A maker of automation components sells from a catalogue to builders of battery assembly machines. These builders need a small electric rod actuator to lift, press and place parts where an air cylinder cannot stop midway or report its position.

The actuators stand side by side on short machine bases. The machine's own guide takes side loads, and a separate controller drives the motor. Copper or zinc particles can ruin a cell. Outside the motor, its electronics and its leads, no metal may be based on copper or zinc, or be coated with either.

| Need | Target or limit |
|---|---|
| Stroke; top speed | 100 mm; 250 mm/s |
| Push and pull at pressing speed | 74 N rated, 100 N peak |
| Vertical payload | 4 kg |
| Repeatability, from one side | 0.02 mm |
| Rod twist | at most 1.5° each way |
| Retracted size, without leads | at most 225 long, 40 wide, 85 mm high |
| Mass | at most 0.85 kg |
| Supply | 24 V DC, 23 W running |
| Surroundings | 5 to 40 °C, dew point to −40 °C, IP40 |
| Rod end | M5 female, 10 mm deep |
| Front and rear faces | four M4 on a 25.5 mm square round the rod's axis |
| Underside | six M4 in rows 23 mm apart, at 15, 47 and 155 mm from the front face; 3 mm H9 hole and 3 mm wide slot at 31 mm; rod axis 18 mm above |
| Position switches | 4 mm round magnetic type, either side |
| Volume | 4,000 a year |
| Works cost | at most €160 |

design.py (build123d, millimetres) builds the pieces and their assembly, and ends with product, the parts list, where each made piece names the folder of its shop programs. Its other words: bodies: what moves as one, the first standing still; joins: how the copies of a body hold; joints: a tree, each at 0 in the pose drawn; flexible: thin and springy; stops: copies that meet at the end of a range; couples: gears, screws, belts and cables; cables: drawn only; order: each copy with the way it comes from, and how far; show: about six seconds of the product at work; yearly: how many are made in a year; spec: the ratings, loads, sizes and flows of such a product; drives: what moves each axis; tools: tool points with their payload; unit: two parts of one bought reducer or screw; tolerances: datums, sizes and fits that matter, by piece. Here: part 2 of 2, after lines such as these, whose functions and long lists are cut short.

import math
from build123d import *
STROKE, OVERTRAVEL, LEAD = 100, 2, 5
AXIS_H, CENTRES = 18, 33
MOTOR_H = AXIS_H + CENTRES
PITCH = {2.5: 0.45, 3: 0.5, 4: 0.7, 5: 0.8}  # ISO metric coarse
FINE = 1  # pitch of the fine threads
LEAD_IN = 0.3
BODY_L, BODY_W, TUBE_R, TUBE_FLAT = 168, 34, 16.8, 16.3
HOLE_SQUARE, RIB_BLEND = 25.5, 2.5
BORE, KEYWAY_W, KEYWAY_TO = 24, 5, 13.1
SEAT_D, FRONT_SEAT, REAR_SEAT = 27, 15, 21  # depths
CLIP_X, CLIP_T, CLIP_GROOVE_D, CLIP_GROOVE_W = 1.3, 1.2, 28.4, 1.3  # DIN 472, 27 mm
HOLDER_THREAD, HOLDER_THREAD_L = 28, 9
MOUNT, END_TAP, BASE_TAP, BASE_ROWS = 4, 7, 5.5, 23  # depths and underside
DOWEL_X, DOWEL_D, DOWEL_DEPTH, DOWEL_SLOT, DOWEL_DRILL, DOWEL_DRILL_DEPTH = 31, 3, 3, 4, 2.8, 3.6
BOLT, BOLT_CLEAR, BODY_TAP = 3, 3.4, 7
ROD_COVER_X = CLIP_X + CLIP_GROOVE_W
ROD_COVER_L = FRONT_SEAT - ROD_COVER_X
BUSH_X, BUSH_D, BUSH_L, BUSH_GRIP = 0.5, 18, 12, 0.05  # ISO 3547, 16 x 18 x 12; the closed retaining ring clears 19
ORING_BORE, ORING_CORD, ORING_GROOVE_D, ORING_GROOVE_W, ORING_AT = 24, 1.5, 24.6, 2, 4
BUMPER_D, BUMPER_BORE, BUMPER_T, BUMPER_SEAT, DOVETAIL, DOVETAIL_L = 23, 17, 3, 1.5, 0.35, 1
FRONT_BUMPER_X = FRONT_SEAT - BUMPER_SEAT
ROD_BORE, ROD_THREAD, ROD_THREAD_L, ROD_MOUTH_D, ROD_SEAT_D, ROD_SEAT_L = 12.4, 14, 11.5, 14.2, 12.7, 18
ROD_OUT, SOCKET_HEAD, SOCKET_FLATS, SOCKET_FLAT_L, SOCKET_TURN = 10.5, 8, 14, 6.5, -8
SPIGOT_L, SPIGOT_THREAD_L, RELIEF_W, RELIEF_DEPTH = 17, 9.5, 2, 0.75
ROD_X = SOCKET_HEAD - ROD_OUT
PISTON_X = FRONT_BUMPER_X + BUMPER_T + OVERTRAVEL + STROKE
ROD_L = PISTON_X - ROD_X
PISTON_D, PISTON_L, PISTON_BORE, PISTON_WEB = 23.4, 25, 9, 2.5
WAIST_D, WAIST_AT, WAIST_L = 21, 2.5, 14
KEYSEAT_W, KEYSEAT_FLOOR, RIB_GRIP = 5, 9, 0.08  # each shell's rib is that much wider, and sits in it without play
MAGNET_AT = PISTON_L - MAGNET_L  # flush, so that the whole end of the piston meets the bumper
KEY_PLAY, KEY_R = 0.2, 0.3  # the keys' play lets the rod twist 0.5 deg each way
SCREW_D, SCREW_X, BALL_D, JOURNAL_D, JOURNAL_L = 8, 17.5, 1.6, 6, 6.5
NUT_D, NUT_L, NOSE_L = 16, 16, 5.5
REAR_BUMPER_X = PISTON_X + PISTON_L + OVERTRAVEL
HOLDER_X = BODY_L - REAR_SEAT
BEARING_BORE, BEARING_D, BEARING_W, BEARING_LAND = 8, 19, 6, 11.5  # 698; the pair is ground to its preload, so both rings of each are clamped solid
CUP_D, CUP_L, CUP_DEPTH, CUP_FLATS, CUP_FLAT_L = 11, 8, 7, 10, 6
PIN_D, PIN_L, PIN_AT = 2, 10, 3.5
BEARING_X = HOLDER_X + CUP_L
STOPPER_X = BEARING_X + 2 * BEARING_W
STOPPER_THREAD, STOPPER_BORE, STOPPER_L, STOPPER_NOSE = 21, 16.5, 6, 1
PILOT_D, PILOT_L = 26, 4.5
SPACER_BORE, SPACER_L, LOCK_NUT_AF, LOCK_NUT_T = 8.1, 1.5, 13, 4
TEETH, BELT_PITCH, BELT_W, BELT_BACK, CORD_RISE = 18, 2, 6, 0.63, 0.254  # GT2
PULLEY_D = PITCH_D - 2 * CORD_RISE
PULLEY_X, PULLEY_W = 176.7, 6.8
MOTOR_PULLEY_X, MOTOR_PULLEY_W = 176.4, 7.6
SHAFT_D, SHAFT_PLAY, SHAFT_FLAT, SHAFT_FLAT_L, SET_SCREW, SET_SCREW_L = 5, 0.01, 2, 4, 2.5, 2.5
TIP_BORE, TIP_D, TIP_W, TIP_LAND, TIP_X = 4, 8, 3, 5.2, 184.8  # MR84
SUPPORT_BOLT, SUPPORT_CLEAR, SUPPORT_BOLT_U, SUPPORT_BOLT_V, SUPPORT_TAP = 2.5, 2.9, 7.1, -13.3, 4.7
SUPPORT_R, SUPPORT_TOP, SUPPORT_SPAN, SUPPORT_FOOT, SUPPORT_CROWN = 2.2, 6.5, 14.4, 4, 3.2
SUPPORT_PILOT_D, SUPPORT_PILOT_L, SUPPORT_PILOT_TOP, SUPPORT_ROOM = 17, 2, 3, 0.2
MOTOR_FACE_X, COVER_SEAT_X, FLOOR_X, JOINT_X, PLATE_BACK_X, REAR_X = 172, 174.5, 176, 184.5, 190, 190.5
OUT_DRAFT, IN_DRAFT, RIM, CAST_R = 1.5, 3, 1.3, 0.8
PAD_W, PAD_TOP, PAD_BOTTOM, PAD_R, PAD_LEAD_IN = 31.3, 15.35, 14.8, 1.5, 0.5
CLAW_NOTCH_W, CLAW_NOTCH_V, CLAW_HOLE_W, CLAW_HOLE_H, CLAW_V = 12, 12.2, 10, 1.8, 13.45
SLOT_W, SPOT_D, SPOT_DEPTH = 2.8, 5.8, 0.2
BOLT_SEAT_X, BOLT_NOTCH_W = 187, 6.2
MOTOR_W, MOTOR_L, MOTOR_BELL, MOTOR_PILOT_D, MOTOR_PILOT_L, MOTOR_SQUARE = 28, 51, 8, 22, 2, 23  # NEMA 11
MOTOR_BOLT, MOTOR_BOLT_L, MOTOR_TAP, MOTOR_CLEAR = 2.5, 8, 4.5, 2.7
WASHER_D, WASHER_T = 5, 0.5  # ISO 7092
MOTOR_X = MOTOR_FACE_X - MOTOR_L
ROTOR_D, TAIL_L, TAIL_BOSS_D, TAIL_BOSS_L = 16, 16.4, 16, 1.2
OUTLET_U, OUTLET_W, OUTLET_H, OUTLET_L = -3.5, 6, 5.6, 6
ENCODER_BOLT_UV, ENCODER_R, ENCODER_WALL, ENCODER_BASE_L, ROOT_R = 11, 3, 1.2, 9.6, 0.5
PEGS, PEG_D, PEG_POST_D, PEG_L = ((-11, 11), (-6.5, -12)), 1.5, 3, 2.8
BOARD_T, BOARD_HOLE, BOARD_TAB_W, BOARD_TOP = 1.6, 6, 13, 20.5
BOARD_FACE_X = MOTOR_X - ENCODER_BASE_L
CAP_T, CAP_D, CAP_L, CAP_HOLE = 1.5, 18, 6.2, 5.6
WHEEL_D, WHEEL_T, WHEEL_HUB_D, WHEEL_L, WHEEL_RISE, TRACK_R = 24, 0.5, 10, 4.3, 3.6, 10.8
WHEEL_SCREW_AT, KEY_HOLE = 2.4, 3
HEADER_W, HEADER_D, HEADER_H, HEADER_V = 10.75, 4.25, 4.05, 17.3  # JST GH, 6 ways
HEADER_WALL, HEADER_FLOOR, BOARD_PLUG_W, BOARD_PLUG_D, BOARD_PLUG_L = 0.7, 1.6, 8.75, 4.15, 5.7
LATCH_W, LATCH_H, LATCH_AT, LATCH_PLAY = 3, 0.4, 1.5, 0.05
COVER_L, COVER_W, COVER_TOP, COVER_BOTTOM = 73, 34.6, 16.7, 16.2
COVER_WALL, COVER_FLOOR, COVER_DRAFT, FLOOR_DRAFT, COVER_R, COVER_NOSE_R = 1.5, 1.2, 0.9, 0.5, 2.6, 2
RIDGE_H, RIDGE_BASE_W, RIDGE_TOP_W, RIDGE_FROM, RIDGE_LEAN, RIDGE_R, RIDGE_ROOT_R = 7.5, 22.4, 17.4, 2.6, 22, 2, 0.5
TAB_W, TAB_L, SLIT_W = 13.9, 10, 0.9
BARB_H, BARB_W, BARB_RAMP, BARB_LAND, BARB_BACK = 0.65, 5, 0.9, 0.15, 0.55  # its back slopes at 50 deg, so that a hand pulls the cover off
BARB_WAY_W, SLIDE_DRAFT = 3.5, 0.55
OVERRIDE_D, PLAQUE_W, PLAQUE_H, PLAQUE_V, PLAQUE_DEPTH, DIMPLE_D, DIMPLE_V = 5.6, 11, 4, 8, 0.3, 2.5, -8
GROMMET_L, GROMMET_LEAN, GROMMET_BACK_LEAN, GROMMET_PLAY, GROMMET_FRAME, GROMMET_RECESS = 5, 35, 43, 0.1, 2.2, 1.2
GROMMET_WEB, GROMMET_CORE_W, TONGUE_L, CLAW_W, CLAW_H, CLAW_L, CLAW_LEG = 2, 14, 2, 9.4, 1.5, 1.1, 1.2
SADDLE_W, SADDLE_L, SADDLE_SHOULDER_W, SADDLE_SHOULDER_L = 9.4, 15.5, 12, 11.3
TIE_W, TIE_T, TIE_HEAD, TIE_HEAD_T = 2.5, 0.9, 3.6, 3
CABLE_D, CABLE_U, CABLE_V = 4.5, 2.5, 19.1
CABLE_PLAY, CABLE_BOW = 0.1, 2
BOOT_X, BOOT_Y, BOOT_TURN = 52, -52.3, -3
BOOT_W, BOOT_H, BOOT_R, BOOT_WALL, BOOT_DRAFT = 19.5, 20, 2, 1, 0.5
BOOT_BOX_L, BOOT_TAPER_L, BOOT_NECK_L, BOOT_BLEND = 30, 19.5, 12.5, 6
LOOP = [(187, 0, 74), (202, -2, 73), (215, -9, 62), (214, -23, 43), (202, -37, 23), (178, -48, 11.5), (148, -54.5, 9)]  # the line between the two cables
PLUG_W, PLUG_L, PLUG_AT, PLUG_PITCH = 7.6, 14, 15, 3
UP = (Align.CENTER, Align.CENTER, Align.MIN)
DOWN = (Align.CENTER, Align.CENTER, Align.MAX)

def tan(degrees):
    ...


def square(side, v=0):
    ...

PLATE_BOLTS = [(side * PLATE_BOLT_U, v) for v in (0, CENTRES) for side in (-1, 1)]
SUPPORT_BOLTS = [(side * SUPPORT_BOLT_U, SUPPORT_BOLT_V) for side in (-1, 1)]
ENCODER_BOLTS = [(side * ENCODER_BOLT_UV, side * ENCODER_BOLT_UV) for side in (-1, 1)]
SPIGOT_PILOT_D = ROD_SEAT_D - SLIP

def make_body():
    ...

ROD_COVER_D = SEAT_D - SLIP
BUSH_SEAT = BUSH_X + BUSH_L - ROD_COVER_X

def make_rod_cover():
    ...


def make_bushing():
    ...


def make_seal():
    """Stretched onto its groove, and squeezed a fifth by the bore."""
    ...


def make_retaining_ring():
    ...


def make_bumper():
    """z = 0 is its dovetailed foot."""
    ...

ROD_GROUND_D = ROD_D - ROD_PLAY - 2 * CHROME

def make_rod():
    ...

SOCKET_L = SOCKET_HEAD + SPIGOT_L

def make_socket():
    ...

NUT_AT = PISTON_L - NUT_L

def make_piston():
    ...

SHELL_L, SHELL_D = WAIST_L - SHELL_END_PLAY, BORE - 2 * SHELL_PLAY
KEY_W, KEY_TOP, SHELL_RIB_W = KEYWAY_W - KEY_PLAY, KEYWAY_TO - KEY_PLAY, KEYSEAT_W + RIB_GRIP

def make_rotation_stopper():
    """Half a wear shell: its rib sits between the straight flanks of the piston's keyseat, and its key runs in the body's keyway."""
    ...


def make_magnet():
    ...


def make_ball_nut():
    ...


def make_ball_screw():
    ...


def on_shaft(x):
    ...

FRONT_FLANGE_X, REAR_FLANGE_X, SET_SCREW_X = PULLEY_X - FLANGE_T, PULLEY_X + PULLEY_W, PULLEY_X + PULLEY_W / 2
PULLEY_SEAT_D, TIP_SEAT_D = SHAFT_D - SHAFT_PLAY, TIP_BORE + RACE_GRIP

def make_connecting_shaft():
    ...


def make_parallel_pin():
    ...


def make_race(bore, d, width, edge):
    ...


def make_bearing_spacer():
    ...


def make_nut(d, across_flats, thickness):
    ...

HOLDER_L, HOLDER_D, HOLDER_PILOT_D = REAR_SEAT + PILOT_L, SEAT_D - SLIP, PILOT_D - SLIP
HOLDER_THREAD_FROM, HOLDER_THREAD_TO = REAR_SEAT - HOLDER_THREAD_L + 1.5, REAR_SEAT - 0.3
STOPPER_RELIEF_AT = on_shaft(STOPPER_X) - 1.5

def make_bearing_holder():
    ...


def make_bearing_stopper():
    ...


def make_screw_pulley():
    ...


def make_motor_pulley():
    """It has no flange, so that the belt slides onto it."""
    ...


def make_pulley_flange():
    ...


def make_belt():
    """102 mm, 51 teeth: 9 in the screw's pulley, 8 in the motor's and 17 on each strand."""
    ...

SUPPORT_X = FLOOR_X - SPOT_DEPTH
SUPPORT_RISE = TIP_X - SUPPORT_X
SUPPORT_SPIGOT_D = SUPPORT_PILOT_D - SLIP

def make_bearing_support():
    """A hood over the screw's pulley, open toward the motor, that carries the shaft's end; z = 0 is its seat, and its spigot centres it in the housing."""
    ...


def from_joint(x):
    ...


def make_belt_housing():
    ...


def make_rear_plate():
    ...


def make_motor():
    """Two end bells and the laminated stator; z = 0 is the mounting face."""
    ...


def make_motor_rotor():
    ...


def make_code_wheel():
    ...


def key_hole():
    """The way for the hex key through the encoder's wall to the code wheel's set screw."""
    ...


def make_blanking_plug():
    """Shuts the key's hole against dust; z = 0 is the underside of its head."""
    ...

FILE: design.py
def make_encoder_base():
    """A frame round the code wheel; z = 0 carries the board, and its floor lies on the motor."""
    floor = ENCODER_BASE_L - ENCODER_WALL
    with BuildPart() as base:
        with BuildSketch():
            RectangleRounded(MOTOR_W, MOTOR_W, ENCODER_R)
        extrude(amount=ENCODER_BASE_L, taper=FLOOR_DRAFT)
        with BuildSketch():
            RectangleRounded(MOTOR_W - 2 * ENCODER_WALL, MOTOR_W - 2 * ENCODER_WALL, ENCODER_R - ENCODER_WALL)
        extrude(amount=floor, taper=FLOOR_DRAFT, mode=Mode.SUBTRACT)
        fillet(base.faces().filter_by(Plane.XY).sort_by(Axis.Z)[1].edges(), ROOT_R)
        with BuildSketch():
            with Locations(*ENCODER_BOLTS):
                Circle(ENCODER_R - 0.5)
            with Locations(PEGS[0]):
                Circle(ENCODER_R - 1)
            with Locations(PEGS[1]):
                Circle(PEG_POST_D / 2 - 0.3)
        extrude(amount=floor, taper=-FLOOR_DRAFT)
        with Locations(*PEGS):
            Cylinder(PEG_D / 2, PEG_L, align=DOWN)
        Hole(TAIL_BOSS_D / 2 + 0.1)
        with BuildSketch(), Locations(*ENCODER_BOLTS):
            Circle(MOTOR_CLEAR / 2 + 0.2)
        extrude(amount=ENCODER_BASE_L, taper=COVER_DRAFT, mode=Mode.SUBTRACT)
        add(key_hole(), mode=Mode.SUBTRACT)
    return base.part


def board_outline():
    with BuildSketch() as outline:
        RectangleRounded(MOTOR_W, MOTOR_W, ENCODER_R)
        RectangleRounded(BOARD_TAB_W, BOARD_TOP, 1, align=(Align.CENTER, Align.MIN))
        fillet([v for v in outline.vertices() if abs(abs(v.X) - BOARD_TAB_W / 2) < 0.01 and abs(v.Y - MOTOR_W / 2) < 0.01], 1)
    return outline.sketch


PEG_HOLE = PEG_D + 0.2


def make_encoder_board():
    with BuildPart() as board:
        extrude(board_outline(), BOARD_T)
        Hole(BOARD_HOLE / 2)
        with Locations(*ENCODER_BOLTS):
            Hole(MOTOR_CLEAR / 2)
        with Locations(*PEGS):
            Hole(PEG_HOLE / 2)
    return board.part


def make_encoder_cap():
    """Holds the board down and guards the shaft's tail; z = 0 lies on the board."""
    with BuildPart() as cap:
        with BuildSketch():
            RectangleRounded(MOTOR_W, MOTOR_W, ENCODER_R)
        extrude(amount=-CAP_T, taper=COVER_DRAFT)
        with BuildSketch():
            Circle(CAP_D / 2)
        extrude(amount=-CAP_L, taper=IN_DRAFT)
        fillet(cap.faces().sort_by(Axis.Z)[0].edges(), CAP_T)
        fillet(cap.faces().filter_by(Plane.XY).sort_by(Axis.Z)[1].inner_wires().edges(), ROOT_R)
        with BuildSketch():
            Circle(CAP_D / 2 - CAP_T)
        extrude(amount=CAP_T - CAP_L, taper=IN_DRAFT, mode=Mode.SUBTRACT)
        fillet(cap.faces().filter_by(Plane.XY).sort_by(Axis.Z)[1].edges(), ROOT_R)
        Hole(CAP_HOLE / 2)
        with Locations(*ENCODER_BOLTS):
            Hole(MOTOR_CLEAR / 2 + 0.1)
        with Locations(*PEGS):
            Hole(PEG_HOLE / 2)
    return cap.part


def make_encoder_socket():
    with BuildPart() as socket:
        Box(HEADER_W, HEADER_D, HEADER_H, align=UP)
        with Locations((0, 0, HEADER_FLOOR)):
            Box(BOARD_PLUG_W, HEADER_D - 2 * HEADER_WALL, HEADER_H, align=UP, mode=Mode.SUBTRACT)
            with Locations((0, HEADER_D / 2)):
                Box(LATCH_W + 2 * LATCH_PLAY, HEADER_D, LATCH_AT + LATCH_PLAY, align=UP, mode=Mode.SUBTRACT)
    return socket.part


def make_board_plug():
    with BuildPart() as plug:
        side = HEADER_D / 2 - HEADER_WALL
        Box(BOARD_PLUG_W, 2 * side, BOARD_PLUG_L, align=UP)
        with BuildSketch(Plane.YZ):
            Polygon((side, LEAD_IN), (side + LATCH_H, LATCH_AT), (side, LATCH_AT), align=None)
        extrude(amount=LATCH_W / 2, both=True)
        with Locations((0, 0, BOARD_PLUG_L)):
            Box(BOARD_PLUG_W, BOARD_PLUG_D, BOARD_PLUG_L + HEADER_FLOOR - HEADER_H, align=DOWN)
    return plug.part


# ---------------------------------------------------------------- Motor cover and grommet: z = 0 is the cover's rim

RIDGE_TOP = COVER_TOP + RIDGE_H
RIDGE_SLOPE = (RIDGE_BASE_W - RIDGE_TOP_W) / 2 / RIDGE_H


def ridge_section(inset, bottom):
    """The ridge across, from the height bottom up."""
    top = RIDGE_TOP - inset
    with BuildSketch() as section:
        right = [(RIDGE_TOP_W / 2 + (RIDGE_TOP - v) * RIDGE_SLOPE - inset * math.hypot(1, RIDGE_SLOPE), v) for v in (bottom, top)]
        Polygon(*right, *[(-u, v) for u, v in right[::-1]], align=None)
    return section.sketch


def cover_form(wall=0, floor=0):
    """The cover's outside, or with its walls given the room inside; floor and shoulders are thinner, and leave the motor room to tension the belt."""
    with BuildPart() as box:
        for z in (0, wall - COVER_L):
            half, top = COVER_W / 2 - wall + z * tan(COVER_DRAFT), COVER_TOP - floor + z * tan(COVER_DRAFT)
            bottom = floor - COVER_BOTTOM - z * tan(FLOOR_DRAFT)
            with BuildSketch(Plane.XY.offset(z)):
                Polygon((-half, bottom), (half, bottom), (half, top), (-half, top), align=None)
        loft(ruled=True)
        fillet(box.edges().group_by(Axis.Z)[1], COVER_R - wall)
        fillet(box.faces().sort_by(Axis.Z)[0].edges(), COVER_NOSE_R - wall)
    with BuildPart() as ridge:
        extrude(ridge_section(wall, COVER_TOP - 4), -COVER_L, taper=COVER_DRAFT)
        nose = Plane((0, COVER_TOP - COVER_L * tan(COVER_DRAFT), RIDGE_FROM - COVER_L), x_dir=(1, 0, 0), z_dir=(0, -tan(RIDGE_LEAN), 1))
        split(bisect_by=nose.offset(wall))
        fillet([e for e in ridge.edges() if e.center().Y > COVER_TOP - 2 and e.center().Z < -1], RIDGE_R - wall)
    with BuildPart() as form:
        add([box.part, ridge.part])
        shoulder = form.faces().filter_by(lambda face: face.normal_at().Y > 0.99).sort_by(Axis.Y)[0]
        fillet([e for e in shoulder.edges() if abs(e.center().X) < RIDGE_BASE_W / 2 and e.center().Z > RIDGE_FROM - COVER_L - 0.1], RIDGE_ROOT_R + wall)
    return form.part


def grommet_side(front, back, bottom):
    """The grommet's place from the side: front and back are measured forward from the rim, and lean forward above the cover's top."""
    rise = RIDGE_H + 1
    back_top = back + rise * tan(GROMMET_BACK_LEAN) if back >= 0 else back
    with BuildSketch(Plane.YZ) as side:
        Polygon((bottom, -front), (COVER_TOP, -front), (COVER_TOP + rise, -front - rise * tan(GROMMET_LEAN)), (COVER_TOP + rise, -back_top), (COVER_TOP, -back), (bottom, -back), align=None)
    return side.sketch


BARB_U = COVER_W / 2 - COVER_WALL
BARB_L, BARB_WAY_L = BARB_RAMP + BARB_LAND + BARB_BACK, COVER_SEAT_X - MOTOR_FACE_X
BARB_TOP = Plane.XZ.offset(-BARB_W / 2)


def barb_ways():
    """The way from each barb down through the rim of the cover's floor; it is no longer than the motor's pad, which shuts it."""
    with BuildPart() as ways:
        for side in (-1, 1):
            with BuildSketch(BARB_TOP), Locations((side * (BARB_U - BARB_WAY_W / 2), 0)):
                Rectangle(BARB_WAY_W, 2 * BARB_WAY_L)
            extrude(amount=BARB_W / 2 + COVER_BOTTOM + 5, taper=-SLIDE_DRAFT)
    return ways.part


def make_motor_cover():
    with BuildPart() as cover:
        add(cover_form())
        with BuildPart(mode=Mode.SUBTRACT):
            add(cover_form(COVER_WALL, COVER_FLOOR))
            with BuildSketch(Plane.XY.offset(-BARB_WAY_L)), Locations((-BARB_U, 0), (BARB_U, 0)):  # a guide rib in line with each barb
                Rectangle(2 * BARB_H, BARB_W)
            extrude(amount=-COVER_L, taper=-SLIDE_DRAFT, mode=Mode.SUBTRACT)
        extrude(grommet_side(GROMMET_L, -GROMMET_L, PAD_TOP - 1), RIDGE_BASE_W / 2, both=True, mode=Mode.SUBTRACT)
        with BuildSketch(Plane.YZ), Locations(*[(side * (TAB_W + SLIT_W) / 2, 0) for side in (-1, 1)]):
            SlotOverall(2 * TAB_L, SLIT_W, rotation=90)
        extrude(amount=COVER_W, both=True, mode=Mode.SUBTRACT)
        add(barb_ways(), mode=Mode.SUBTRACT)
        barb = [(BARB_U + 0.5, 0), (BARB_U, 0), (BARB_U - BARB_H, -BARB_RAMP), (BARB_U - BARB_H, -BARB_RAMP - BARB_LAND), (BARB_U, -BARB_L), (BARB_U + 0.5, -BARB_L)]
        with BuildSketch(BARB_TOP):
            for side in (-1, 1):
                Polygon(*[(side * u, z) for u, z in barb[::side]], align=None)
        extrude(amount=BARB_W)
        with Locations(Plane.XY.offset(-COVER_L)):
            Cylinder(OVERRIDE_D / 2, COVER_WALL, align=UP, mode=Mode.SUBTRACT)
            with Locations((0, PLAQUE_V)):
                Box(PLAQUE_W, PLAQUE_H, PLAQUE_DEPTH, align=UP, mode=Mode.SUBTRACT)
            with Locations((0, DIMPLE_V)):
                Cone(DIMPLE_D / 2, DIMPLE_D / 2 - PLAQUE_DEPTH, PLAQUE_DEPTH, align=UP, mode=Mode.SUBTRACT)
    return cover.part


def grommet_back(depth):
    """The plane of the grommet's leaning back, set forward by depth; it faces rearward."""
    return Plane((0, COVER_TOP, -depth), x_dir=(1, 0, 0), z_dir=(0, tan(GROMMET_BACK_LEAN), 1))


def grommet_recess():
    """The sunk field inside the frame of the grommet's back."""
    with BuildPart() as recess:
        with BuildSketch() as field:
            add(ridge_section(GROMMET_FRAME, COVER_TOP))
            fillet(field.vertices(), 1)
        extrude(amount=-2 * GROMMET_L, taper=FLOOR_DRAFT)
        split(bisect_by=grommet_back(GROMMET_RECESS))
    return recess.part


SADDLE_TOP = CABLE_V - CABLE_D / 2 - 1.5 * CABLE_PLAY


def make_grommet():
    """Closes the ridge. Its claw enters the housing and its tongue lies under the ridge, so neither end lifts; the cables are tied to its saddle."""
    with BuildPart() as grommet:
        for inset, front in ((GROMMET_PLAY, GROMMET_L - GROMMET_PLAY), (COVER_WALL + GROMMET_PLAY, GROMMET_L + TONGUE_L)):
            with BuildPart():  # the plate, then its tongue under the ridge
                with BuildSketch() as across:
                    add(ridge_section(inset, PAD_TOP))
                    Rectangle(RIDGE_BASE_W - 2 * GROMMET_PLAY, 4 * RIDGE_TOP, mode=Mode.INTERSECT)
                    fillet(across.vertices().group_by(Axis.Y)[-1], max(RIDGE_R - inset, 0.5))
                extrude(amount=-3 * GROMMET_L, taper=COVER_DRAFT)
                extrude(grommet_side(front, 0, PAD_TOP - 1), RIDGE_BASE_W, both=True, mode=Mode.INTERSECT)
        for width, length in ((SADDLE_SHOULDER_W, SADDLE_SHOULDER_L), (SADDLE_W, SADDLE_L)):
            with BuildSketch(), Locations((0, PAD_TOP)):
                Rectangle(width, SADDLE_TOP - PAD_TOP, align=(Align.CENTER, Align.MIN))
            extrude(amount=-length, taper=FLOOR_DRAFT)
        with BuildSketch(Plane.YZ):
            low, high = CLAW_V - CLAW_H / 2, CLAW_V + CLAW_H / 2
            Polygon((low, -CLAW_LEG), (COVER_TOP, -CLAW_LEG), (COVER_TOP, 0), (high, 0), (high, CLAW_L), (low + LEAD_IN, CLAW_L), (low, CLAW_L - LEAD_IN), align=None)
        extrude(amount=CLAW_W / 2, both=True)
        add(grommet_recess(), mode=Mode.SUBTRACT)
        with BuildPart(mode=Mode.SUBTRACT):  # cored from the front
            with BuildSketch(Plane.XY.offset(-GROMMET_RECESS - GROMMET_WEB)), Locations((0, CABLE_V)):
                SlotOverall(GROMMET_CORE_W, 2 * (CABLE_V - SADDLE_TOP))
            extrude(amount=-SADDLE_L, taper=-FLOOR_DRAFT)
            split(bisect_by=grommet_back(GROMMET_RECESS + GROMMET_WEB), keep=Keep.BOTTOM)
        with BuildSketch(), Locations((0, CABLE_V)):
            Rectangle(2 * CABLE_U, CABLE_D / 2)
            with Locations((-CABLE_U, 0), (CABLE_U, 0)):
                Circle((CABLE_D + CABLE_PLAY) / 2)
        extrude(amount=-SADDLE_L, mode=Mode.SUBTRACT)
    return grommet.part


TIE_AT = SADDLE_SHOULDER_L + TIE_W / 2
TIED_V = SADDLE_TOP + CABLE_D / 2 - TIE_AT * tan(FLOOR_DRAFT)


def make_cable_tie():
    """Drawn tight round both cables and the grommet's saddle, against its shoulders; z = 0 is the middle of its band."""
    half, under = CABLE_U + CABLE_D / 2, PAD_TOP + TIE_AT * tan(FLOOR_DRAFT)
    with BuildPart() as tie:
        with BuildSketch():
            for grown, mode in ((TIE_T, Mode.ADD), (0, Mode.SUBTRACT)):
                with BuildSketch(mode=mode) as loop:
                    with Locations((0, under - grown)):
                        Rectangle(2 * (half + grown), TIED_V + CABLE_D / 2 - under + 2 * grown, align=(Align.CENTER, Align.MIN))
                    fillet(loop.vertices().group_by(Axis.Y)[-1], CABLE_D / 2 + grown)
                    fillet(loop.vertices().group_by(Axis.Y)[0], grown + 0.1)
        extrude(amount=TIE_W / 2, both=True)
        with Locations((half, SADDLE_TOP, 0)):
            Box(TIE_HEAD_T, TIE_HEAD, TIE_HEAD, align=(Align.MIN, Align.MIN, Align.CENTER))
    return tie.part


# ---------------------------------------------------------------- Boot and plugs: z = 0 is the boot's mouth

BOOT_L = BOOT_BOX_L + BOOT_TAPER_L + BOOT_NECK_L


def boot_form(wall=0):
    """The boot's outside, or with its wall given the room inside."""
    neck_w, neck_h = 2 * CABLE_U + CABLE_D + 2 * BOOT_WALL, CABLE_D + 2 * BOOT_WALL
    box_lean, neck_lean = 2 * BOOT_BOX_L * tan(BOOT_DRAFT), 2 * BOOT_NECK_L * tan(BOOT_DRAFT)
    rows = [(0, BOOT_W, BOOT_H, BOOT_R), (BOOT_BOX_L, BOOT_W - box_lean, BOOT_H - box_lean, BOOT_R),
            (BOOT_BOX_L + BOOT_TAPER_L, neck_w + neck_lean, neck_h + neck_lean, neck_h / 2 - 0.2), (BOOT_L, neck_w, neck_h, neck_h / 2 - 0.2)]
    # Each crease is blended by a parabola between the two straight runs that meet there
    blended = [rows[0]]
    for before, crease, after in zip(rows, rows[1:], rows[2:]):
        start, end = ([c + (o - c) * BOOT_BLEND / 2 / abs(other[0] - crease[0]) for c, o in zip(crease, other)] for other in (before, after))
        blended += [[(1 - t) ** 2 * a + 2 * t * (1 - t) * c + t * t * b for a, c, b in zip(start, crease, end)] for t in (0, 0.25, 0.5, 0.75, 1)]
    blended.append(rows[-1])
    with BuildPart() as form:
        for run in (blended[0:2], blended[1:6], blended[5:7], blended[6:11], blended[10:12]):
            for z, w, h, r in run:
                with BuildSketch(Plane.XY.offset(z)):
                    RectangleRounded(w - 2 * wall, h - 2 * wall, r - wall)
            loft()
    return form.part


def make_boot():
    with BuildPart() as boot:
        add(boot_form())
        add(boot_form(BOOT_WALL), mode=Mode.SUBTRACT)
    return boot.part


def plug_height(ways):
    return (ways / 2 + 1) * PLUG_PITCH + 1


def make_plug(ways):
    """A two-row crimp housing on a 3 mm pitch, with a key rib; it stands on y = 0."""
    height = plug_height(ways)
    with BuildPart() as plug:
        with BuildSketch(), Locations((0, height / 2)):
            RectangleRounded(PLUG_W, height, 1)
        extrude(amount=PLUG_L)
        with Locations((0, height, 0)):
            Box(1.5, 1, PLUG_L / 2, align=(Align.CENTER, Align.MIN, Align.MIN))
        with Locations((0, height / 2)), GridLocations(PLUG_PITCH, PLUG_PITCH, 2, ways // 2):
            Box(1.8, 1.8, PLUG_L / 2, align=UP, mode=Mode.SUBTRACT)
    return plug.part


def make_cap_screw(d, length):
    """ISO 4762; z = 0 is the underside of its head."""
    head, key = {2.5: (4.5, 2), 3: (5.5, 2.5)}[d]
    with BuildPart() as screw:
        Cylinder(head / 2, d, align=UP)
        Cylinder(d / 2, length, align=DOWN)
        ends = screw.edges().filter_by(GeomType.CIRCLE).group_by(Axis.Z)
        chamfer(ends[0] + ends[-1], d / 10)
        with BuildSketch(Plane.XY.offset(d)):
            RegularPolygon(key / 2, 6, major_radius=False)
        extrude(amount=-0.55 * d, mode=Mode.SUBTRACT)
    return screw.part


def make_motor_bolt():
    """A cap screw with a captive washer; z = 0 is the underside of its head."""
    with BuildPart() as bolt:
        add(make_cap_screw(MOTOR_BOLT, MOTOR_BOLT_L))
        Cylinder(WASHER_D / 2, WASHER_T, align=DOWN)
    return bolt.part


def make_set_screw():
    """ISO 4026; z = 0 is its socket's end."""
    with BuildPart() as screw:
        Cylinder(SET_SCREW / 2, SET_SCREW_L, align=DOWN)
        chamfer(screw.edges().sort_by(Axis.Z)[0], LEAD_IN)
        with BuildSketch():
            RegularPolygon(1.3 / 2, 6, major_radius=False)
        extrude(amount=-1, mode=Mode.SUBTRACT)
    return screw.part


# ---------------------------------------------------------------- Assembly


def at(x, height=AXIS_H, u=0, v=0):
    """A piece's place at station x, on the rod's or the motor's axis."""
    return Pos(x, u, height + v) * Plane.YZ.location


FLIP = Rot(0, 180, 0)
BOOT_PLACE = Pos(BOOT_X, BOOT_Y, BOOT_H / 2) * Rot(0, 0, BOOT_TURN) * Plane.YZ.location
PLUG_U, PLUG_FLOOR = PLUG_W / 2 + 0.3, BOOT_WALL - BOOT_H / 2 + (PLUG_AT + PLUG_L) * tan(BOOT_DRAFT)

if __name__ == "__main__":
    bumper, shell, flange = make_bumper(), make_rotation_stopper(), make_pulley_flange()
    inner_ring, outer_ring = make_race(BEARING_BORE, BEARING_LAND, BEARING_W, 0.3), make_race(BEARING_LAND + 0.2, BEARING_D, BEARING_W, 0.3)
    housing_bolt, plate_bolt = make_cap_screw(BOLT, 14), make_cap_screw(BOLT, 8)
    support_bolt, motor_bolt, encoder_screw = make_cap_screw(SUPPORT_BOLT, 8), make_motor_bolt(), make_cap_screw(MOTOR_BOLT, 16)
    set_screw, wheel_screw_x = make_set_screw(), BOARD_FACE_X + WHEEL_RISE + WHEEL_SCREW_AT
    on_pulleys = [at(x, height, v=SHAFT_FLAT + SET_SCREW_L) * Rot(-90, 0, 0) for x, height in ((SET_SCREW_X, AXIS_H), (MOTOR_PULLEY_X + MOTOR_PULLEY_W / 2, MOTOR_H))]
    on_wheel = at(wheel_screw_x, MOTOR_H, u=-SHAFT_D / 2 - SET_SCREW_L) * Rot(0, -90, 0)
    assembly = Compound(children=[
        at(0) * make_body(),  # Body-1
        at(ROD_COVER_X) * make_rod_cover(),  # Rod cover-1
        at(BUSH_X) * make_bushing(),  # Bushing-1
        at(ROD_COVER_X + ORING_AT) * make_seal(),  # Seal-1
        at(CLIP_X) * make_retaining_ring(),  # Retaining ring-1
        *[place * bumper for place in (at(FRONT_BUMPER_X), at(REAR_BUMPER_X + BUMPER_T) * FLIP)],  # Bumper
        at(ROD_X) * make_rod(),  # Rod-1
        at(-ROD_OUT) * Rot(0, 0, SOCKET_TURN) * make_socket(),  # Socket-1
        at(PISTON_X) * make_piston(),  # Piston-1
        *[at(PISTON_X + WAIST_AT + WAIST_L / 2) * Rot(0, 0, turn) * shell for turn in (0, 180)],  # Rotation stopper
        at(PISTON_X + MAGNET_AT) * make_magnet(),  # Magnet-1
        at(PISTON_X + NUT_AT) * make_ball_nut(),  # Ball nut-1
        at(SCREW_X) * make_ball_screw(),  # Ball screw-1
        at(HOLDER_X) * make_connecting_shaft(),  # Connecting shaft-1
        at(HOLDER_X + PIN_AT, v=-PIN_L / 2) * Rot(-90, 0, 0) * make_parallel_pin(),  # Parallel pin-1
        *[at(BEARING_X + k * BEARING_W) * inner_ring for k in range(2)],  # Screw bearing inner ring
        *[at(BEARING_X + k * BEARING_W) * outer_ring for k in range(2)],  # Screw bearing outer ring
        at(STOPPER_X) * make_bearing_spacer(),  # Bearing spacer-1
        at(STOPPER_X + SPACER_L) * make_nut(BEARING_BORE, LOCK_NUT_AF, LOCK_NUT_T),  # Lock nut, thread lock-1
        at(HOLDER_X) * make_bearing_holder(),  # Bearing holder-1
        at(STOPPER_X) * Rot(0, 0, 90) * make_bearing_stopper(),  # Bearing stopper-1
        at(JOINT_X) * make_belt_housing(),  # Belt housing-1
        *[at(FLOOR_X - SPOT_DEPTH, AXIS_H, u, v) * housing_bolt for u, v in square(HOLE_SQUARE)],  # Housing bolt, thread lock
        *[at(x) * flange for x in (FRONT_FLANGE_X, REAR_FLANGE_X)],  # Pulley flange
        at(PULLEY_X) * make_screw_pulley(),  # Screw pulley-1
        at(PULLEY_X + (PULLEY_W - BELT_W) / 2) * make_belt(),  # Belt-1
        at(MOTOR_PULLEY_X, MOTOR_H) * make_motor_pulley(),  # Motor pulley-1
        at(TIP_X) * make_race(TIP_BORE, TIP_LAND, TIP_W, 0.1),  # Support bearing inner ring-1
        at(TIP_X) * make_race(TIP_LAND + 0.2, TIP_D, TIP_W, 0.1),  # Support bearing outer ring-1
        at(SUPPORT_X) * make_bearing_support(),  # Bearing support-1
        *[at(SUPPORT_X + SUPPORT_FOOT, AXIS_H, u, v) * support_bolt for u, v in SUPPORT_BOLTS],  # Support bolt, thread lock
        *[at(FLOOR_X + WASHER_T, MOTOR_H, u, v) * motor_bolt for u, v in square(MOTOR_SQUARE)],  # Motor bolt, thread lock
        at(JOINT_X) * make_rear_plate(),  # Rear plate-1
        *[at(BOLT_SEAT_X, AXIS_H, u, v) * plate_bolt for u, v in PLATE_BOLTS],  # Plate bolt, thread lock
        at(MOTOR_FACE_X, MOTOR_H) * make_motor(),  # Motor-1
        at(MOTOR_FACE_X, MOTOR_H) * make_motor_rotor(),  # Motor rotor-1
        at(BOARD_FACE_X + WHEEL_RISE, MOTOR_H) * make_code_wheel(),  # Code wheel-1
        *[place * set_screw for place in (*on_pulleys, on_wheel)],  # Set screw, thread lock
        at(BOARD_FACE_X, MOTOR_H) * make_encoder_base(),  # Encoder base-1
        at(wheel_screw_x, MOTOR_H, u=(wheel_screw_x - BOARD_FACE_X) * tan(FLOOR_DRAFT) - MOTOR_W / 2) * Rot(0, -90, 0) * make_blanking_plug(),  # Blanking plug-1
        at(BOARD_FACE_X - BOARD_T, MOTOR_H) * make_encoder_board(),  # Encoder board-1
        at(BOARD_FACE_X - BOARD_T, MOTOR_H) * make_encoder_cap(),  # Encoder cap-1
        *[at(BOARD_FACE_X - BOARD_T - CAP_T, MOTOR_H, u, v) * FLIP * encoder_screw for u, v in ENCODER_BOLTS],  # Encoder screw, thread lock
        at(BOARD_FACE_X, MOTOR_H, v=HEADER_V) * make_encoder_socket(),  # Encoder socket-1
        at(BOARD_FACE_X + HEADER_FLOOR, MOTOR_H, v=HEADER_V) * make_board_plug(),  # Board plug-1
        at(COVER_SEAT_X, MOTOR_H) * make_grommet(),  # Grommet-1
        at(COVER_SEAT_X - TIE_AT, MOTOR_H) * make_cable_tie(),  # Cable tie-1
        at(COVER_SEAT_X, MOTOR_H) * make_motor_cover(),  # Motor cover-1
        BOOT_PLACE * make_boot(),  # Boot-1
        BOOT_PLACE * Pos(-PLUG_U, PLUG_FLOOR, PLUG_AT) * make_plug(4),  # Motor plug-1
        BOOT_PLACE * Pos(PLUG_U, PLUG_FLOOR, PLUG_AT) * make_plug(6),  # Encoder plug-1
    ])


def made(folder, material, finish, **more):
    return {"folder": folder, "material": material, "finish": finish, **more}


def thread(male, d, pitch, start, end, u=0, v=0):
    return {"male": male, "d": d, "pitch": pitch, "from": [u, v, start], "to": [u, v, end]}


def fit(d, z, size, **more):
    """The band of a bore or journal on the piece's own axis."""
    return {"at": [0, 0, z], "d": d, "size": size, **more}


def plane_at(u, v, z, within):
    """The band of a plane face through that point."""
    return {"at": [u, v, z], "place": within}


def set_screw_thread(z):
    return {"male": False, "d": SET_SCREW, "pitch": PITCH[SET_SCREW], "from": [0, PULLEY_D / 2, z], "to": [0, SHAFT_D / 2, z]}


def in_boot(u, v, z):
    return list((BOOT_PLACE * Pos(u, v, z)).position)


OUT_OF_BOOT = list(Vector(in_boot(0, 0, -1)) - Vector(in_boot(0, 0, 0)))


def lead(side, start):
    """One cable: from start in a slack bow under the ridge, through the tie and the grommet, round the loop beside the other and into the boot."""
    u, height = side * CABLE_U, MOTOR_H + CABLE_V
    line = [Vector(p) for p in ((COVER_SEAT_X, 0, height), *LOOP, in_boot(0, 0, BOOT_L))]
    loop = []
    for before, point, after in zip(line, line[1:], line[2:]):
        way = ((point - before).normalized() + (after - point).normalized()).normalized()
        across = (Vector(0, 1, 0) - way * way.Y).normalized()
        loop.append(["frame", list(point + across * u), list(way)])
    return [
        ["frame", start, [1, 0, 0]],
        ["frame", [(start[0] + COVER_SEAT_X - SADDLE_L) / 2, side * (CABLE_U + CABLE_BOW), height], [1, 0, 0]],
        ["frame", [COVER_SEAT_X - SADDLE_L, u, MOTOR_H + TIED_V], [1, 0, 0]],
        ["frame", [COVER_SEAT_X - SADDLE_SHOULDER_L, u, MOTOR_H + TIED_V], [1, 0, 0]],
        ["frame", [COVER_SEAT_X - 3, u, height], [1, 0, 0]],
        *loop,
        ["frame", in_boot(u, 0, BOOT_L), OUT_OF_BOOT],
        ["frame", in_boot(u, 0, BOOT_L - BOOT_NECK_L), OUT_OF_BOOT],
        ["frame", in_boot(side * PLUG_U, -2, PLUG_AT + PLUG_L), OUT_OF_BOOT]]


ALU, STEEL, STAINLESS = "aluminium 6061-T6", "free-cutting steel 11SMnPb30", "stainless steel 304"
GREY_PAINT, NICKEL = "#8e9092 paint", "nickel"
MOTOR = "hybrid stepper motor NEMA 11, 28 x 51, two-phase, 24 V 1.5 A, 0.12 N m, double shaft cut to length"
BALL_SCREW = "rolled ball screw 8 x 5 (8 mm, lead 5 mm) with cylindrical nut, M14 x 1 nose, journal machined to order"
SCREW_BEARING = "ball bearing 698ZZ 8 x 19 x 6, matched face-to-face pair (DF), 50 N preload"
TIP_BEARING = "ball bearing MR84ZZ 4 x 8 x 3"
BACK, FRONT, ABOVE = [1, 0, 0], [-1, 0, 0], [0, 0, 1]


def copies(name, count):
    return [f"{name}-{k + 1}" for k in range(count)]


def put(names, way=None, travel=None, **more):
    return {"put": [names] if isinstance(names, str) else names, **({"from": way, "travel": travel} if way else {}), **more}


product = {
    "name": "Electric rod actuator, size 16, 100 mm stroke (linear axis with ball screw)",
    "yearly": 4000,
    "pieces": {
        "Body": made("body", "aluminium 6063-T6", "#d9dee4 anodised aluminium", threads=[thread(False, HOLDER_THREAD, FINE, BODY_L, BODY_L - HOLDER_THREAD_L)]),
        "Rod cover": made("rod_cover", ALU, "aluminium"),
        "Bushing": {"bought": "wrapped bush ISO 3547 16 x 18 x 12, steel lined with oil-impregnated sintered iron", "material": "sintered steel", "finish": "#5a4c3a steel", "grams": 4.5},  # steel strip under the sintered lining
        "Seal": {"bought": f"ORING {ORING_BORE}x{ORING_CORD}", "material": "rubber NBR", "finish": "black rubber"},
        "Retaining ring": {"bought": "internal retaining ring (circlip) DIN 472 27 x 1.2, phosphated", "material": "spring steel", "finish": "#77786f steel", "grams": 1.7, "flexible": True},
        "Bumper": made("bumper", "TPU", "#d8b25a plastic"),

        "Rod": made("rod", STAINLESS, "chrome", threads=[thread(False, ROD_THREAD, FINE, 0, ROD_THREAD_L), thread(False, ROD_THREAD, FINE, ROD_L, ROD_L - ROD_THREAD_L)]),
        "Socket": made("socket", STEEL, f"#e2dcd9 {NICKEL}", threads=[thread(True, ROD_THREAD, FINE, SOCKET_HEAD + RELIEF_W, SOCKET_HEAD + SPIGOT_THREAD_L)]),
        "Piston": made("piston", ALU, "aluminium", threads=[thread(True, ROD_THREAD, FINE, -RELIEF_W, -SPIGOT_THREAD_L), thread(False, ROD_THREAD, FINE, NUT_AT, PISTON_WEB + RELIEF_W)]),
        "Rotation stopper": made("rotation_stopper", "acetal (POM)", "#f2efe4 plastic"),
        "Magnet": {"bought": "bonded neodymium ring magnet 23 x 19 x 4", "finish": "#3a3a3c plastic", "grams": 3},
        "Ball nut": {"bought": BALL_SCREW, "material": "bearing steel 100Cr6", "finish": "steel", "grams": 22, "threads": [thread(True, ROD_THREAD, FINE, 0, -NOSE_L)]},
        "Ball screw": {"bought": BALL_SCREW, "material": "bearing steel 100Cr6", "finish": "steel", "grams": 50},
        "Connecting shaft": made("connecting_shaft", STEEL, NICKEL),
        "Parallel pin": {"bought": "ISO2338 2x10", "finish": "stainless steel"},
        "Screw bearing inner ring": {"bought": SCREW_BEARING, "material": "bearing steel 100Cr6", "finish": "steel", "grams": 2.4},
        "Screw bearing outer ring": {"bought": SCREW_BEARING, "material": "bearing steel 100Cr6", "finish": "steel", "grams": 4.8},
        "Bearing spacer": made("bearing_spacer", "stainless steel 303", "stainless steel"),
        "Lock nut, thread lock": {"bought": "ISO4035 M8x1", "finish": "stainless steel"},
        "Bearing holder": made("bearing_holder", ALU, "aluminium", threads=[thread(True, HOLDER_THREAD, FINE, HOLDER_THREAD_FROM, HOLDER_THREAD_TO), thread(False, STOPPER_THREAD, FINE, HOLDER_L, STOPPER_RELIEF_AT + RELIEF_W)]),
        "Bearing stopper": made("bearing_stopper", ALU, "aluminium", threads=[thread(True, STOPPER_THREAD, FINE, STOPPER_NOSE, STOPPER_L)]),
        "Belt housing": made("belt_housing", "aluminium A380", GREY_PAINT),
        "Housing bolt, thread lock": {"bought": "ISO4762 M3x14", "finish": "stainless steel"},
        "Pulley flange": made("pulley_flange", STAINLESS, "stainless steel"),
        "Screw pulley": made("screw_pulley", ALU, "anodised aluminium", set=True, threads=[set_screw_thread(PULLEY_W / 2)]),
        "Belt": {"bought": "toothed belt GT2, 2 mm pitch, 102 mm long, 6 mm wide, glass cord", "material": "rubber CR", "finish": "black rubber", "grams": 1},
        "Motor pulley": made("motor_pulley", ALU, "anodised aluminium", threads=[set_screw_thread(MOTOR_PULLEY_W / 2)]),
        "Support bearing inner ring": {"bought": TIP_BEARING, "material": "bearing steel 100Cr6", "finish": "steel", "grams": 0.2},
        "Support bearing outer ring": {"bought": TIP_BEARING, "material": "bearing steel 100Cr6", "finish": "steel", "grams": 0.4},
        "Bearing support": made("bearing_support", ALU, "aluminium"),
        "Support bolt, thread lock": {"bought": "ISO4762 M2.5x8", "finish": "stainless steel"},
        "Motor bolt, thread lock": {"bought": "socket cap screw M2.5 x 8 with captive washer, A2-70", "material": STAINLESS, "finish": "stainless steel", "grams": 0.6, "threads": [
            thread(True, MOTOR_BOLT, PITCH[MOTOR_BOLT], -WASHER_T, -MOTOR_BOLT_L)]},
        "Rear plate": made("rear_plate", "aluminium A380", GREY_PAINT),
        "Plate bolt, thread lock": {"bought": "ISO4762 M3x8", "finish": "stainless steel"},
        "Motor": {"bought": MOTOR, "finish": "blackened steel", "grams": 150, "threads": [
            *[thread(False, MOTOR_BOLT, PITCH[MOTOR_BOLT], 0, -MOTOR_TAP, u, v) for u, v in square(MOTOR_SQUARE)],
            *[thread(False, MOTOR_BOLT, PITCH[MOTOR_BOLT], -MOTOR_L, MOTOR_TAP - MOTOR_L, u, v) for u, v in ENCODER_BOLTS]]},
        "Motor rotor": {"bought": MOTOR, "finish": "steel", "grams": 50},
        "Code wheel": {"bought": "reflective encoder code wheel, 200 lines, 24 mm, on a 5 mm set-screw hub", "material": ALU, "finish": "aluminium", "grams": 1.3, "threads": [
            {"male": False, "d": SET_SCREW, "pitch": PITCH[SET_SCREW], "from": [-WHEEL_HUB_D / 2, 0, WHEEL_SCREW_AT], "to": [-SHAFT_D / 2, 0, WHEEL_SCREW_AT]}]},
        "Set screw, thread lock": {"bought": "ISO4026 M2.5x2.5", "finish": "stainless steel"},
        "Encoder base": made("encoder_base", "PBT-GF30", "black plastic"),
        "Blanking plug": {"bought": "push-in blanking plug for a 3 mm hole", "material": "TPE", "finish": "black rubber", "grams": 0.02},
        "Encoder board": made("encoder_board", "FR4", "#1c6b3a plastic"),
        "Encoder cap": made("encoder_cap", "PBT-GF30", "black plastic"),
        "Encoder screw, thread lock": {"bought": "ISO4762 M2.5x16", "finish": "stainless steel"},
        "Encoder socket": {"bought": "JST GH header BM06B-GHS-TBT, 6 ways, 1 A", "material": "PA6", "finish": "#efe8d4 plastic", "grams": 0.2},
        "Board plug": {"bought": "JST GH latching plug GHR-06V-S, 6 ways, 1 A", "material": "PA6", "finish": "white plastic", "grams": 0.2},
        "Grommet": made("grommet", "PA6", "#a39c99 plastic"),
        "Cable tie": {"bought": "cable tie 100 x 2.5, 80 N, cut short", "material": "PA6", "finish": "#efe8d4 plastic", "grams": 0.1, "flexible": True},
        "Motor cover": made("motor_cover", "PC-ABS", "#eeecec plastic"),
        "Boot": made("boot", "TPE", "#aaa4a2 plastic"),
        "Motor plug": {"bought": "keyed crimp plug, 3 mm pitch, 4 ways, 5 A", "material": "PA6", "finish": "black plastic", "grams": 1.5},
        "Encoder plug": {"bought": "keyed crimp plug, 3 mm pitch, 6 ways, 5 A", "material": "PA6", "finish": "black plastic", "grams": 2},
    },
    "bodies": {
        "frame": ["Body-1"],
        "rod": ["Rod-1", "Socket-1", "Piston-1", *copies("Rotation stopper", 2), "Magnet-1", "Ball nut-1"],
        "screw": ["Ball screw-1", "Connecting shaft-1", "Parallel pin-1", *copies("Screw bearing inner ring", 2), "Bearing spacer-1", "Lock nut, thread lock-1",
                  *copies("Pulley flange", 2), "Screw pulley-1", "Set screw, thread lock-1", "Support bearing inner ring-1"],
        "rotor": ["Motor rotor-1", "Motor pulley-1", "Code wheel-1", "Set screw, thread lock-2", "Set screw, thread lock-3"],
    },
    "joins": [
        ["Bushing-1", "Rod cover-1", "press"], ["Bumper-1", "Rod cover-1", "snap"], ["Bumper-2", "Bearing holder-1", "snap"],
        ["Magnet-1", "Piston-1", "glue"],
        ["Socket-1", "Rod-1", "glue"], ["Piston-1", "Rod-1", "glue"], ["Ball nut-1", "Piston-1", "glue"],  # screwed home with thread locker
        ["Bearing holder-1", "Body-1", "glue"], ["Bearing stopper-1", "Bearing holder-1", "glue"],  # screwed home with thread locker
        ["Ball screw-1", "Connecting shaft-1", "glue"],  # the pin carries pull and torque; retaining compound takes the play out, and keeps the pin in
        ["Parallel pin-1", "Connecting shaft-1", "press"], ["Support bearing inner ring-1", "Connecting shaft-1", "press"],
        ["Screw pulley-1", "Pulley flange-1", "stake"], ["Screw pulley-1", "Pulley flange-2", "stake"],
        ["Encoder socket-1", "Encoder board-1", "solder"], ["Board plug-1", "Encoder socket-1", "snap"],
        ["Blanking plug-1", "Encoder base-1", "snap"], ["Cable tie-1", "Grommet-1", "tie"], ["Motor cover-1", "Belt housing-1", "snap"],
    ],
    "joints": [
        {"name": "stroke", "type": "slide", "on": "frame", "moves": "rod", "at": [BUSH_X + BUSH_L / 2, 0, AXIS_H], "axis": FRONT, "range": [-OVERTRAVEL, STROKE + OVERTRAVEL]},
        {"name": "screw", "type": "hinge", "on": "frame", "moves": "screw", "at": [BEARING_X + BEARING_W, 0, AXIS_H], "axis": BACK},
        {"name": "motor", "type": "hinge", "on": "frame", "moves": "rotor", "at": [MOTOR_FACE_X, 0, MOTOR_H], "axis": BACK},
    ],
    "stops": [  # the working stroke ends 2 mm short of each bumper
        {"joint": "stroke", "at": -OVERTRAVEL, "between": ["Piston-1", "Bumper-2"]},
        {"joint": "stroke", "at": STROKE + OVERTRAVEL, "between": ["Piston-1", "Bumper-1"]},
    ],
    "couples": [
        {"follows": "screw", "drive": "stroke", "ratio": 360 / LEAD, "between": ["Ball screw-1", "Ball nut-1"], "unit": True},
        {"follows": "motor", "drive": "screw", "between": ["Motor pulley-1", "Screw pulley-1"], "belt": "Belt-1"},
    ],
    # 0.12 N m, less the losses of the 1:1 belt and the bearings, leaves 0.112 N m: 113 N at an efficiency of 0.8; 3,000 rpm gives 250 mm/s.
    # Both forces hold at pushing speed, and fall with the stepper's torque as it runs faster
    "drives": [{"joint": "stroke", "by": ["Motor-1", "Motor rotor-1"], "rated": 74, "peak": 100, "speed": 250, "brake": False}],
    "tools": [{"on": "Socket-1", "at": [-ROD_OUT, 0, AXIS_H], "payload_kg": 4}],
    # Supply: the controller stands apart and runs on 24 V DC (23 W, 43 W at peak); its stop input cuts the motor's rail.
    # Motor rail: 24 V, 1.5 A a phase from the controller's bridges, by the motor plug and the 4-core cable to the motor's outlet.
    # Encoder rail: 5 V, up to 0.2 A from the controller, by the encoder plug and the 6-core cable to the board's socket;
    # the same cable takes the pairs A and B back to the controller's line receivers. There is no brake and no fan.
    "cables": [
        {"d": CABLE_D, "finish": "#e9e7ec plastic", "through": lead(-1, [MOTOR_X + MOTOR_BELL, OUTLET_U, MOTOR_H + MOTOR_W / 2 + OUTLET_H / 2])},
        {"d": CABLE_D, "finish": "#e9e7ec plastic", "through": lead(1, [BOARD_FACE_X + HEADER_FLOOR + BOARD_PLUG_L, CABLE_U, MOTOR_H + HEADER_V])},
    ],
    "order": [
        put("Body-1"),
        {"group": "drive", "steps": [
            put(["Ball screw-1", "Ball nut-1"]),
            put("Connecting shaft-1", BACK, 10),
            put("Parallel pin-1", ABOVE, 12),  # both holes are lined up and the reamer is passed through them first
            put(["Screw bearing inner ring-1", "Screw bearing outer ring-1"], BACK, 35),
            put(["Screw bearing inner ring-2", "Screw bearing outer ring-2"], BACK, 30),
            put("Bearing spacer-1", BACK, 25),
            put("Lock nut, thread lock-1", BACK, 25),  # 2 N m against a spanner on the shaft's flats; the inner rings take it, face to face
            {"group": "screw pulley", "steps": [put("Screw pulley-1"), put("Pulley flange-1", FRONT, 3), put("Pulley flange-2", BACK, 3)]},
            put("@screw pulley", BACK, 14),
            put("Set screw, thread lock-1", ABOVE, 5),
            put(["Support bearing inner ring-1", "Support bearing outer ring-1"], BACK, 5),
            {"group": "holder", "steps": [put("Bearing holder-1"), put("Bumper-2", FRONT, 5)]},
            put("@holder", FRONT, 165),
            put("Bearing stopper-1", BACK, 25),
            {"group": "piston", "steps": [put("Piston-1"), put("Magnet-1", BACK, 8)]},
            put("@piston", FRONT, 135),
            put("Rod-1", FRONT, 110),
            put("Socket-1", FRONT, 20),  # 4 N m between its flats and the piston's keyseats tightens both threads, with no grip on the chrome
            put("Rotation stopper-1", ABOVE, 15),
            put("Rotation stopper-2", [0, 0, -1], 15),
        ]},
        put("@drive", BACK, 175),
        {"group": "rod cover", "steps": [put("Rod cover-1"), put("Bushing-1", FRONT, 15), put("Bumper-1", BACK, 5), put("Seal-1", FRONT, 8)]},
        put("@rod cover", FRONT, 30),
        put("Retaining ring-1", FRONT, 15),
        put("Belt housing-1", BACK, 22),
        put(copies("Housing bolt, thread lock", 4), BACK, 25),
        {"group": "motor", "steps": [
            put(["Motor-1", "Motor rotor-1"]),
            put("Motor pulley-1", BACK, 10),  # flush with the shaft's end
            put("Set screw, thread lock-2", ABOVE, 5),
            put("Encoder base-1", FRONT, 20),
            put("Code wheel-1", FRONT, 17),
            put("Set screw, thread lock-3", [0, -1, 0], 13),
            put("Blanking plug-1", [0, -1, 0], 3),
            {"group": "board", "steps": [put("Encoder board-1"), put("Encoder socket-1", BACK, 5)]},
            put("@board", FRONT, 13),
            put("Encoder cap-1", FRONT, 8),
            put(copies("Encoder screw, thread lock", 2), FRONT, 20),
        ]},
        put("@motor", FRONT, 18),
        put(copies("Motor bolt, thread lock", 4), BACK, 20),  # left loose: the motor hangs on them at the foot of its slots
        put("Belt-1", in_place="wound"),  # hooked between the flanges, then slid onto the motor's pulley: that takes 101.4 of its 102 mm
        put("Bearing support-1", BACK, 16),
        put(copies("Support bolt, thread lock", 2), BACK, 20),  # then the motor is pulled up with 25 N, and its bolts are tightened
        put("Rear plate-1", BACK, 8),
        put(copies("Plate bolt, thread lock", 4), BACK, 12),
        put("Board plug-1", path=[[3, 0, 0], [0, 0, 10]]),
        put("Grommet-1", path=[[-CLAW_L - GROMMET_PLAY, 0, 0], [0, 0, 6]]),  # threaded on the cables like the boot; let down into the notch, then pushed back
        put("Cable tie-1", in_place="tied"),
        put("Motor cover-1", FRONT, 76),
        put("Boot-1", OUT_OF_BOOT, BOOT_L),  # slid onto the cables before their plugs are fitted
        put(["Motor plug-1", "Encoder plug-1"], OUT_OF_BOOT, 32),
    ],
    "show": [
        {"move": {"stroke": STROKE}, "seconds": 1.6}, {"move": {"stroke": 0}, "seconds": 1.4},
        {"move": {"stroke": 70}, "seconds": 0.8}, {"move": {"stroke": 90}, "seconds": 1.2, "steady": True}, {"move": {"stroke": 0}, "seconds": 1.2},
    ],
    # At the ends of all bands the shells keep 0.03 to 0.6 of play in the anodised bore, and the rod twists 1.1 deg each way.
    "tolerances": {
        "Body": {"general": "ISO 2768-mK", "datums": [[BASE_ROWS / 2, -AXIS_H, BODY_L / 2], [0, 0, FRONT_SEAT / 2], [0, TUBE_FLAT - 1, 0]], "features": [
            fit(SEAT_D, FRONT_SEAT / 2, "H8", ra=1.6), fit(SEAT_D, HOLDER_X + HOLDER_THREAD_L / 2, "H8", position=0.05), fit(BORE, BODY_L / 2, "JS12", position=0.1),
            *[plane_at(side * KEYWAY_W / 2, end * (BORE / 2 + KEY_R), BODY_L / 2, 0.05) for side in (-1, 1) for end in (-1, 1)],
            {"at": [-BASE_ROWS / 2, DOWEL_DEPTH / 2 - AXIS_H, DOWEL_X], "d": DOWEL_D, "size": "H9"},
            plane_at(SEAT_D / 2 + 0.3, 0, CLIP_X, 0.03), plane_at(BORE / 2 + 0.5, 0, FRONT_SEAT, 0.03)]},
        "Rod cover": {"general": "ISO 2768-mK", "datums": [[BUMPER_D / 2 + 1, 0, ROD_COVER_L], [ROD_COVER_D / 2, 0, 2 * ORING_AT]], "features": [
            *[fit(ROD_COVER_D, z, "h7") for z in (ORING_AT / 2, 2 * ORING_AT)], fit(ORING_GROOVE_D, ORING_AT, "h9"),
            fit(BUSH_D, BUSH_SEAT / 2, "H7", position=0.03), plane_at(BUMPER_D / 2, 0, 0, 0.03)]},
        "Rod": {"general": "ISO 2768-mK", "features": [  # before plating
            fit(ROD_GROUND_D, ROD_L / 2, "h7", ra=0.2), *[fit(ROD_SEAT_D, z, "H8", position=0.04) for z in (SPIGOT_L - 2, ROD_L - SPIGOT_L + 2)]]},
        "Socket": {"general": "ISO 2768-mK", "features": [fit(SPIGOT_PILOT_D, SOCKET_L - 2, "h8")]},
        "Piston": {"general": "ISO 2768-fH", "features": [
            fit(WAIST_D, WAIST_AT + WAIST_L / 2, "h8"), fit(SPIGOT_PILOT_D, 2 - SPIGOT_L, "h8", position=0.04),
            *[plane_at(side * KEYSEAT_W / 2, end * (KEYSEAT_FLOOR + 0.5), WAIST_AT + WAIST_L / 2, 0.02) for side in (-1, 1) for end in (-1, 1)]]},
        "Rotation stopper": {"general": "ISO 2768-fH", "features": [
            fit(SHELL_D, 0, [-0.075, 0.075]), fit(WAIST_D, 0, [-0.075, 0.075]),
            *[plane_at(side * width / 2, v, 0, 0.05) for side in (-1, 1) for width, v in ((KEY_W, BORE / 2 + KEY_R), (SHELL_RIB_W, KEYSEAT_FLOOR + 0.7))]]},
        "Connecting shaft": {"general": "ISO 2768-fH", "features": [
            fit(BEARING_BORE, CUP_L + BEARING_W, "h6", ra=0.8), fit(JOURNAL_D, CUP_DEPTH - 1, "H7", position=0.025),
            fit(PULLEY_SEAT_D, on_shaft(PULLEY_X), "h7", position=0.025), fit(TIP_SEAT_D, on_shaft(TIP_X) + TIP_W / 2, "js6", position=0.025, ra=0.8)]},
        "Bearing holder": {"general": "ISO 2768-mK", "features": [
            fit(BEARING_D, CUP_L + BEARING_W, "H7", ra=0.8), fit(HOLDER_D, CUP_L, "h7", position=0.02), fit(HOLDER_PILOT_D, REAR_SEAT + 1, "h7", position=0.02)]},
        "Belt housing": {"general": "ISO 2768-mK", "features": [
            fit(PILOT_D, from_joint(BODY_L) + PILOT_L / 2, "H7"), fit(SUPPORT_PILOT_D, from_joint(SUPPORT_X) - SUPPORT_PILOT_L / 2, "H7", position=0.02)]},
        "Bearing support": {"general": "ISO 2768-mK", "features": [
            fit(SUPPORT_SPIGOT_D, -SUPPORT_PILOT_L / 2, "h7"), fit(TIP_D, SUPPORT_RISE + TIP_W / 2, "H7", position=0.02)]},
        "Screw pulley": {"general": "ISO 2768-fH", "features": [fit(SHAFT_D, 1, "H7", position=0.03)]},
        "Motor pulley": {"general": "ISO 2768-fH", "features": [fit(SHAFT_D, 1, "H7", position=0.03)]},
    },
    "spec": {
        "size": [201, None, 75.5], "grams": 800, "volts": 24, "watts": 23, "rpm": 3000, "celsius": [5, 40],
        "ip": 40,
        "loads": [{"on": "Socket-1", "newtons": 100, "way": way, "at": [-ROD_OUT, 0, AXIS_H]} for way in (BACK, FRONT)],
        "work": [{"drive": "motor", "by": "motor", "out": "stroke", "travel": LEAD, "newtons": 74, "rated": 100}],  # one turn of the motor
        "mates": [["Socket-1", "M5"], ["Body-1", "M4"], ["Rear plate-1", "M4"], ["Belt housing-1", "NEMA 11"]],
    },
}
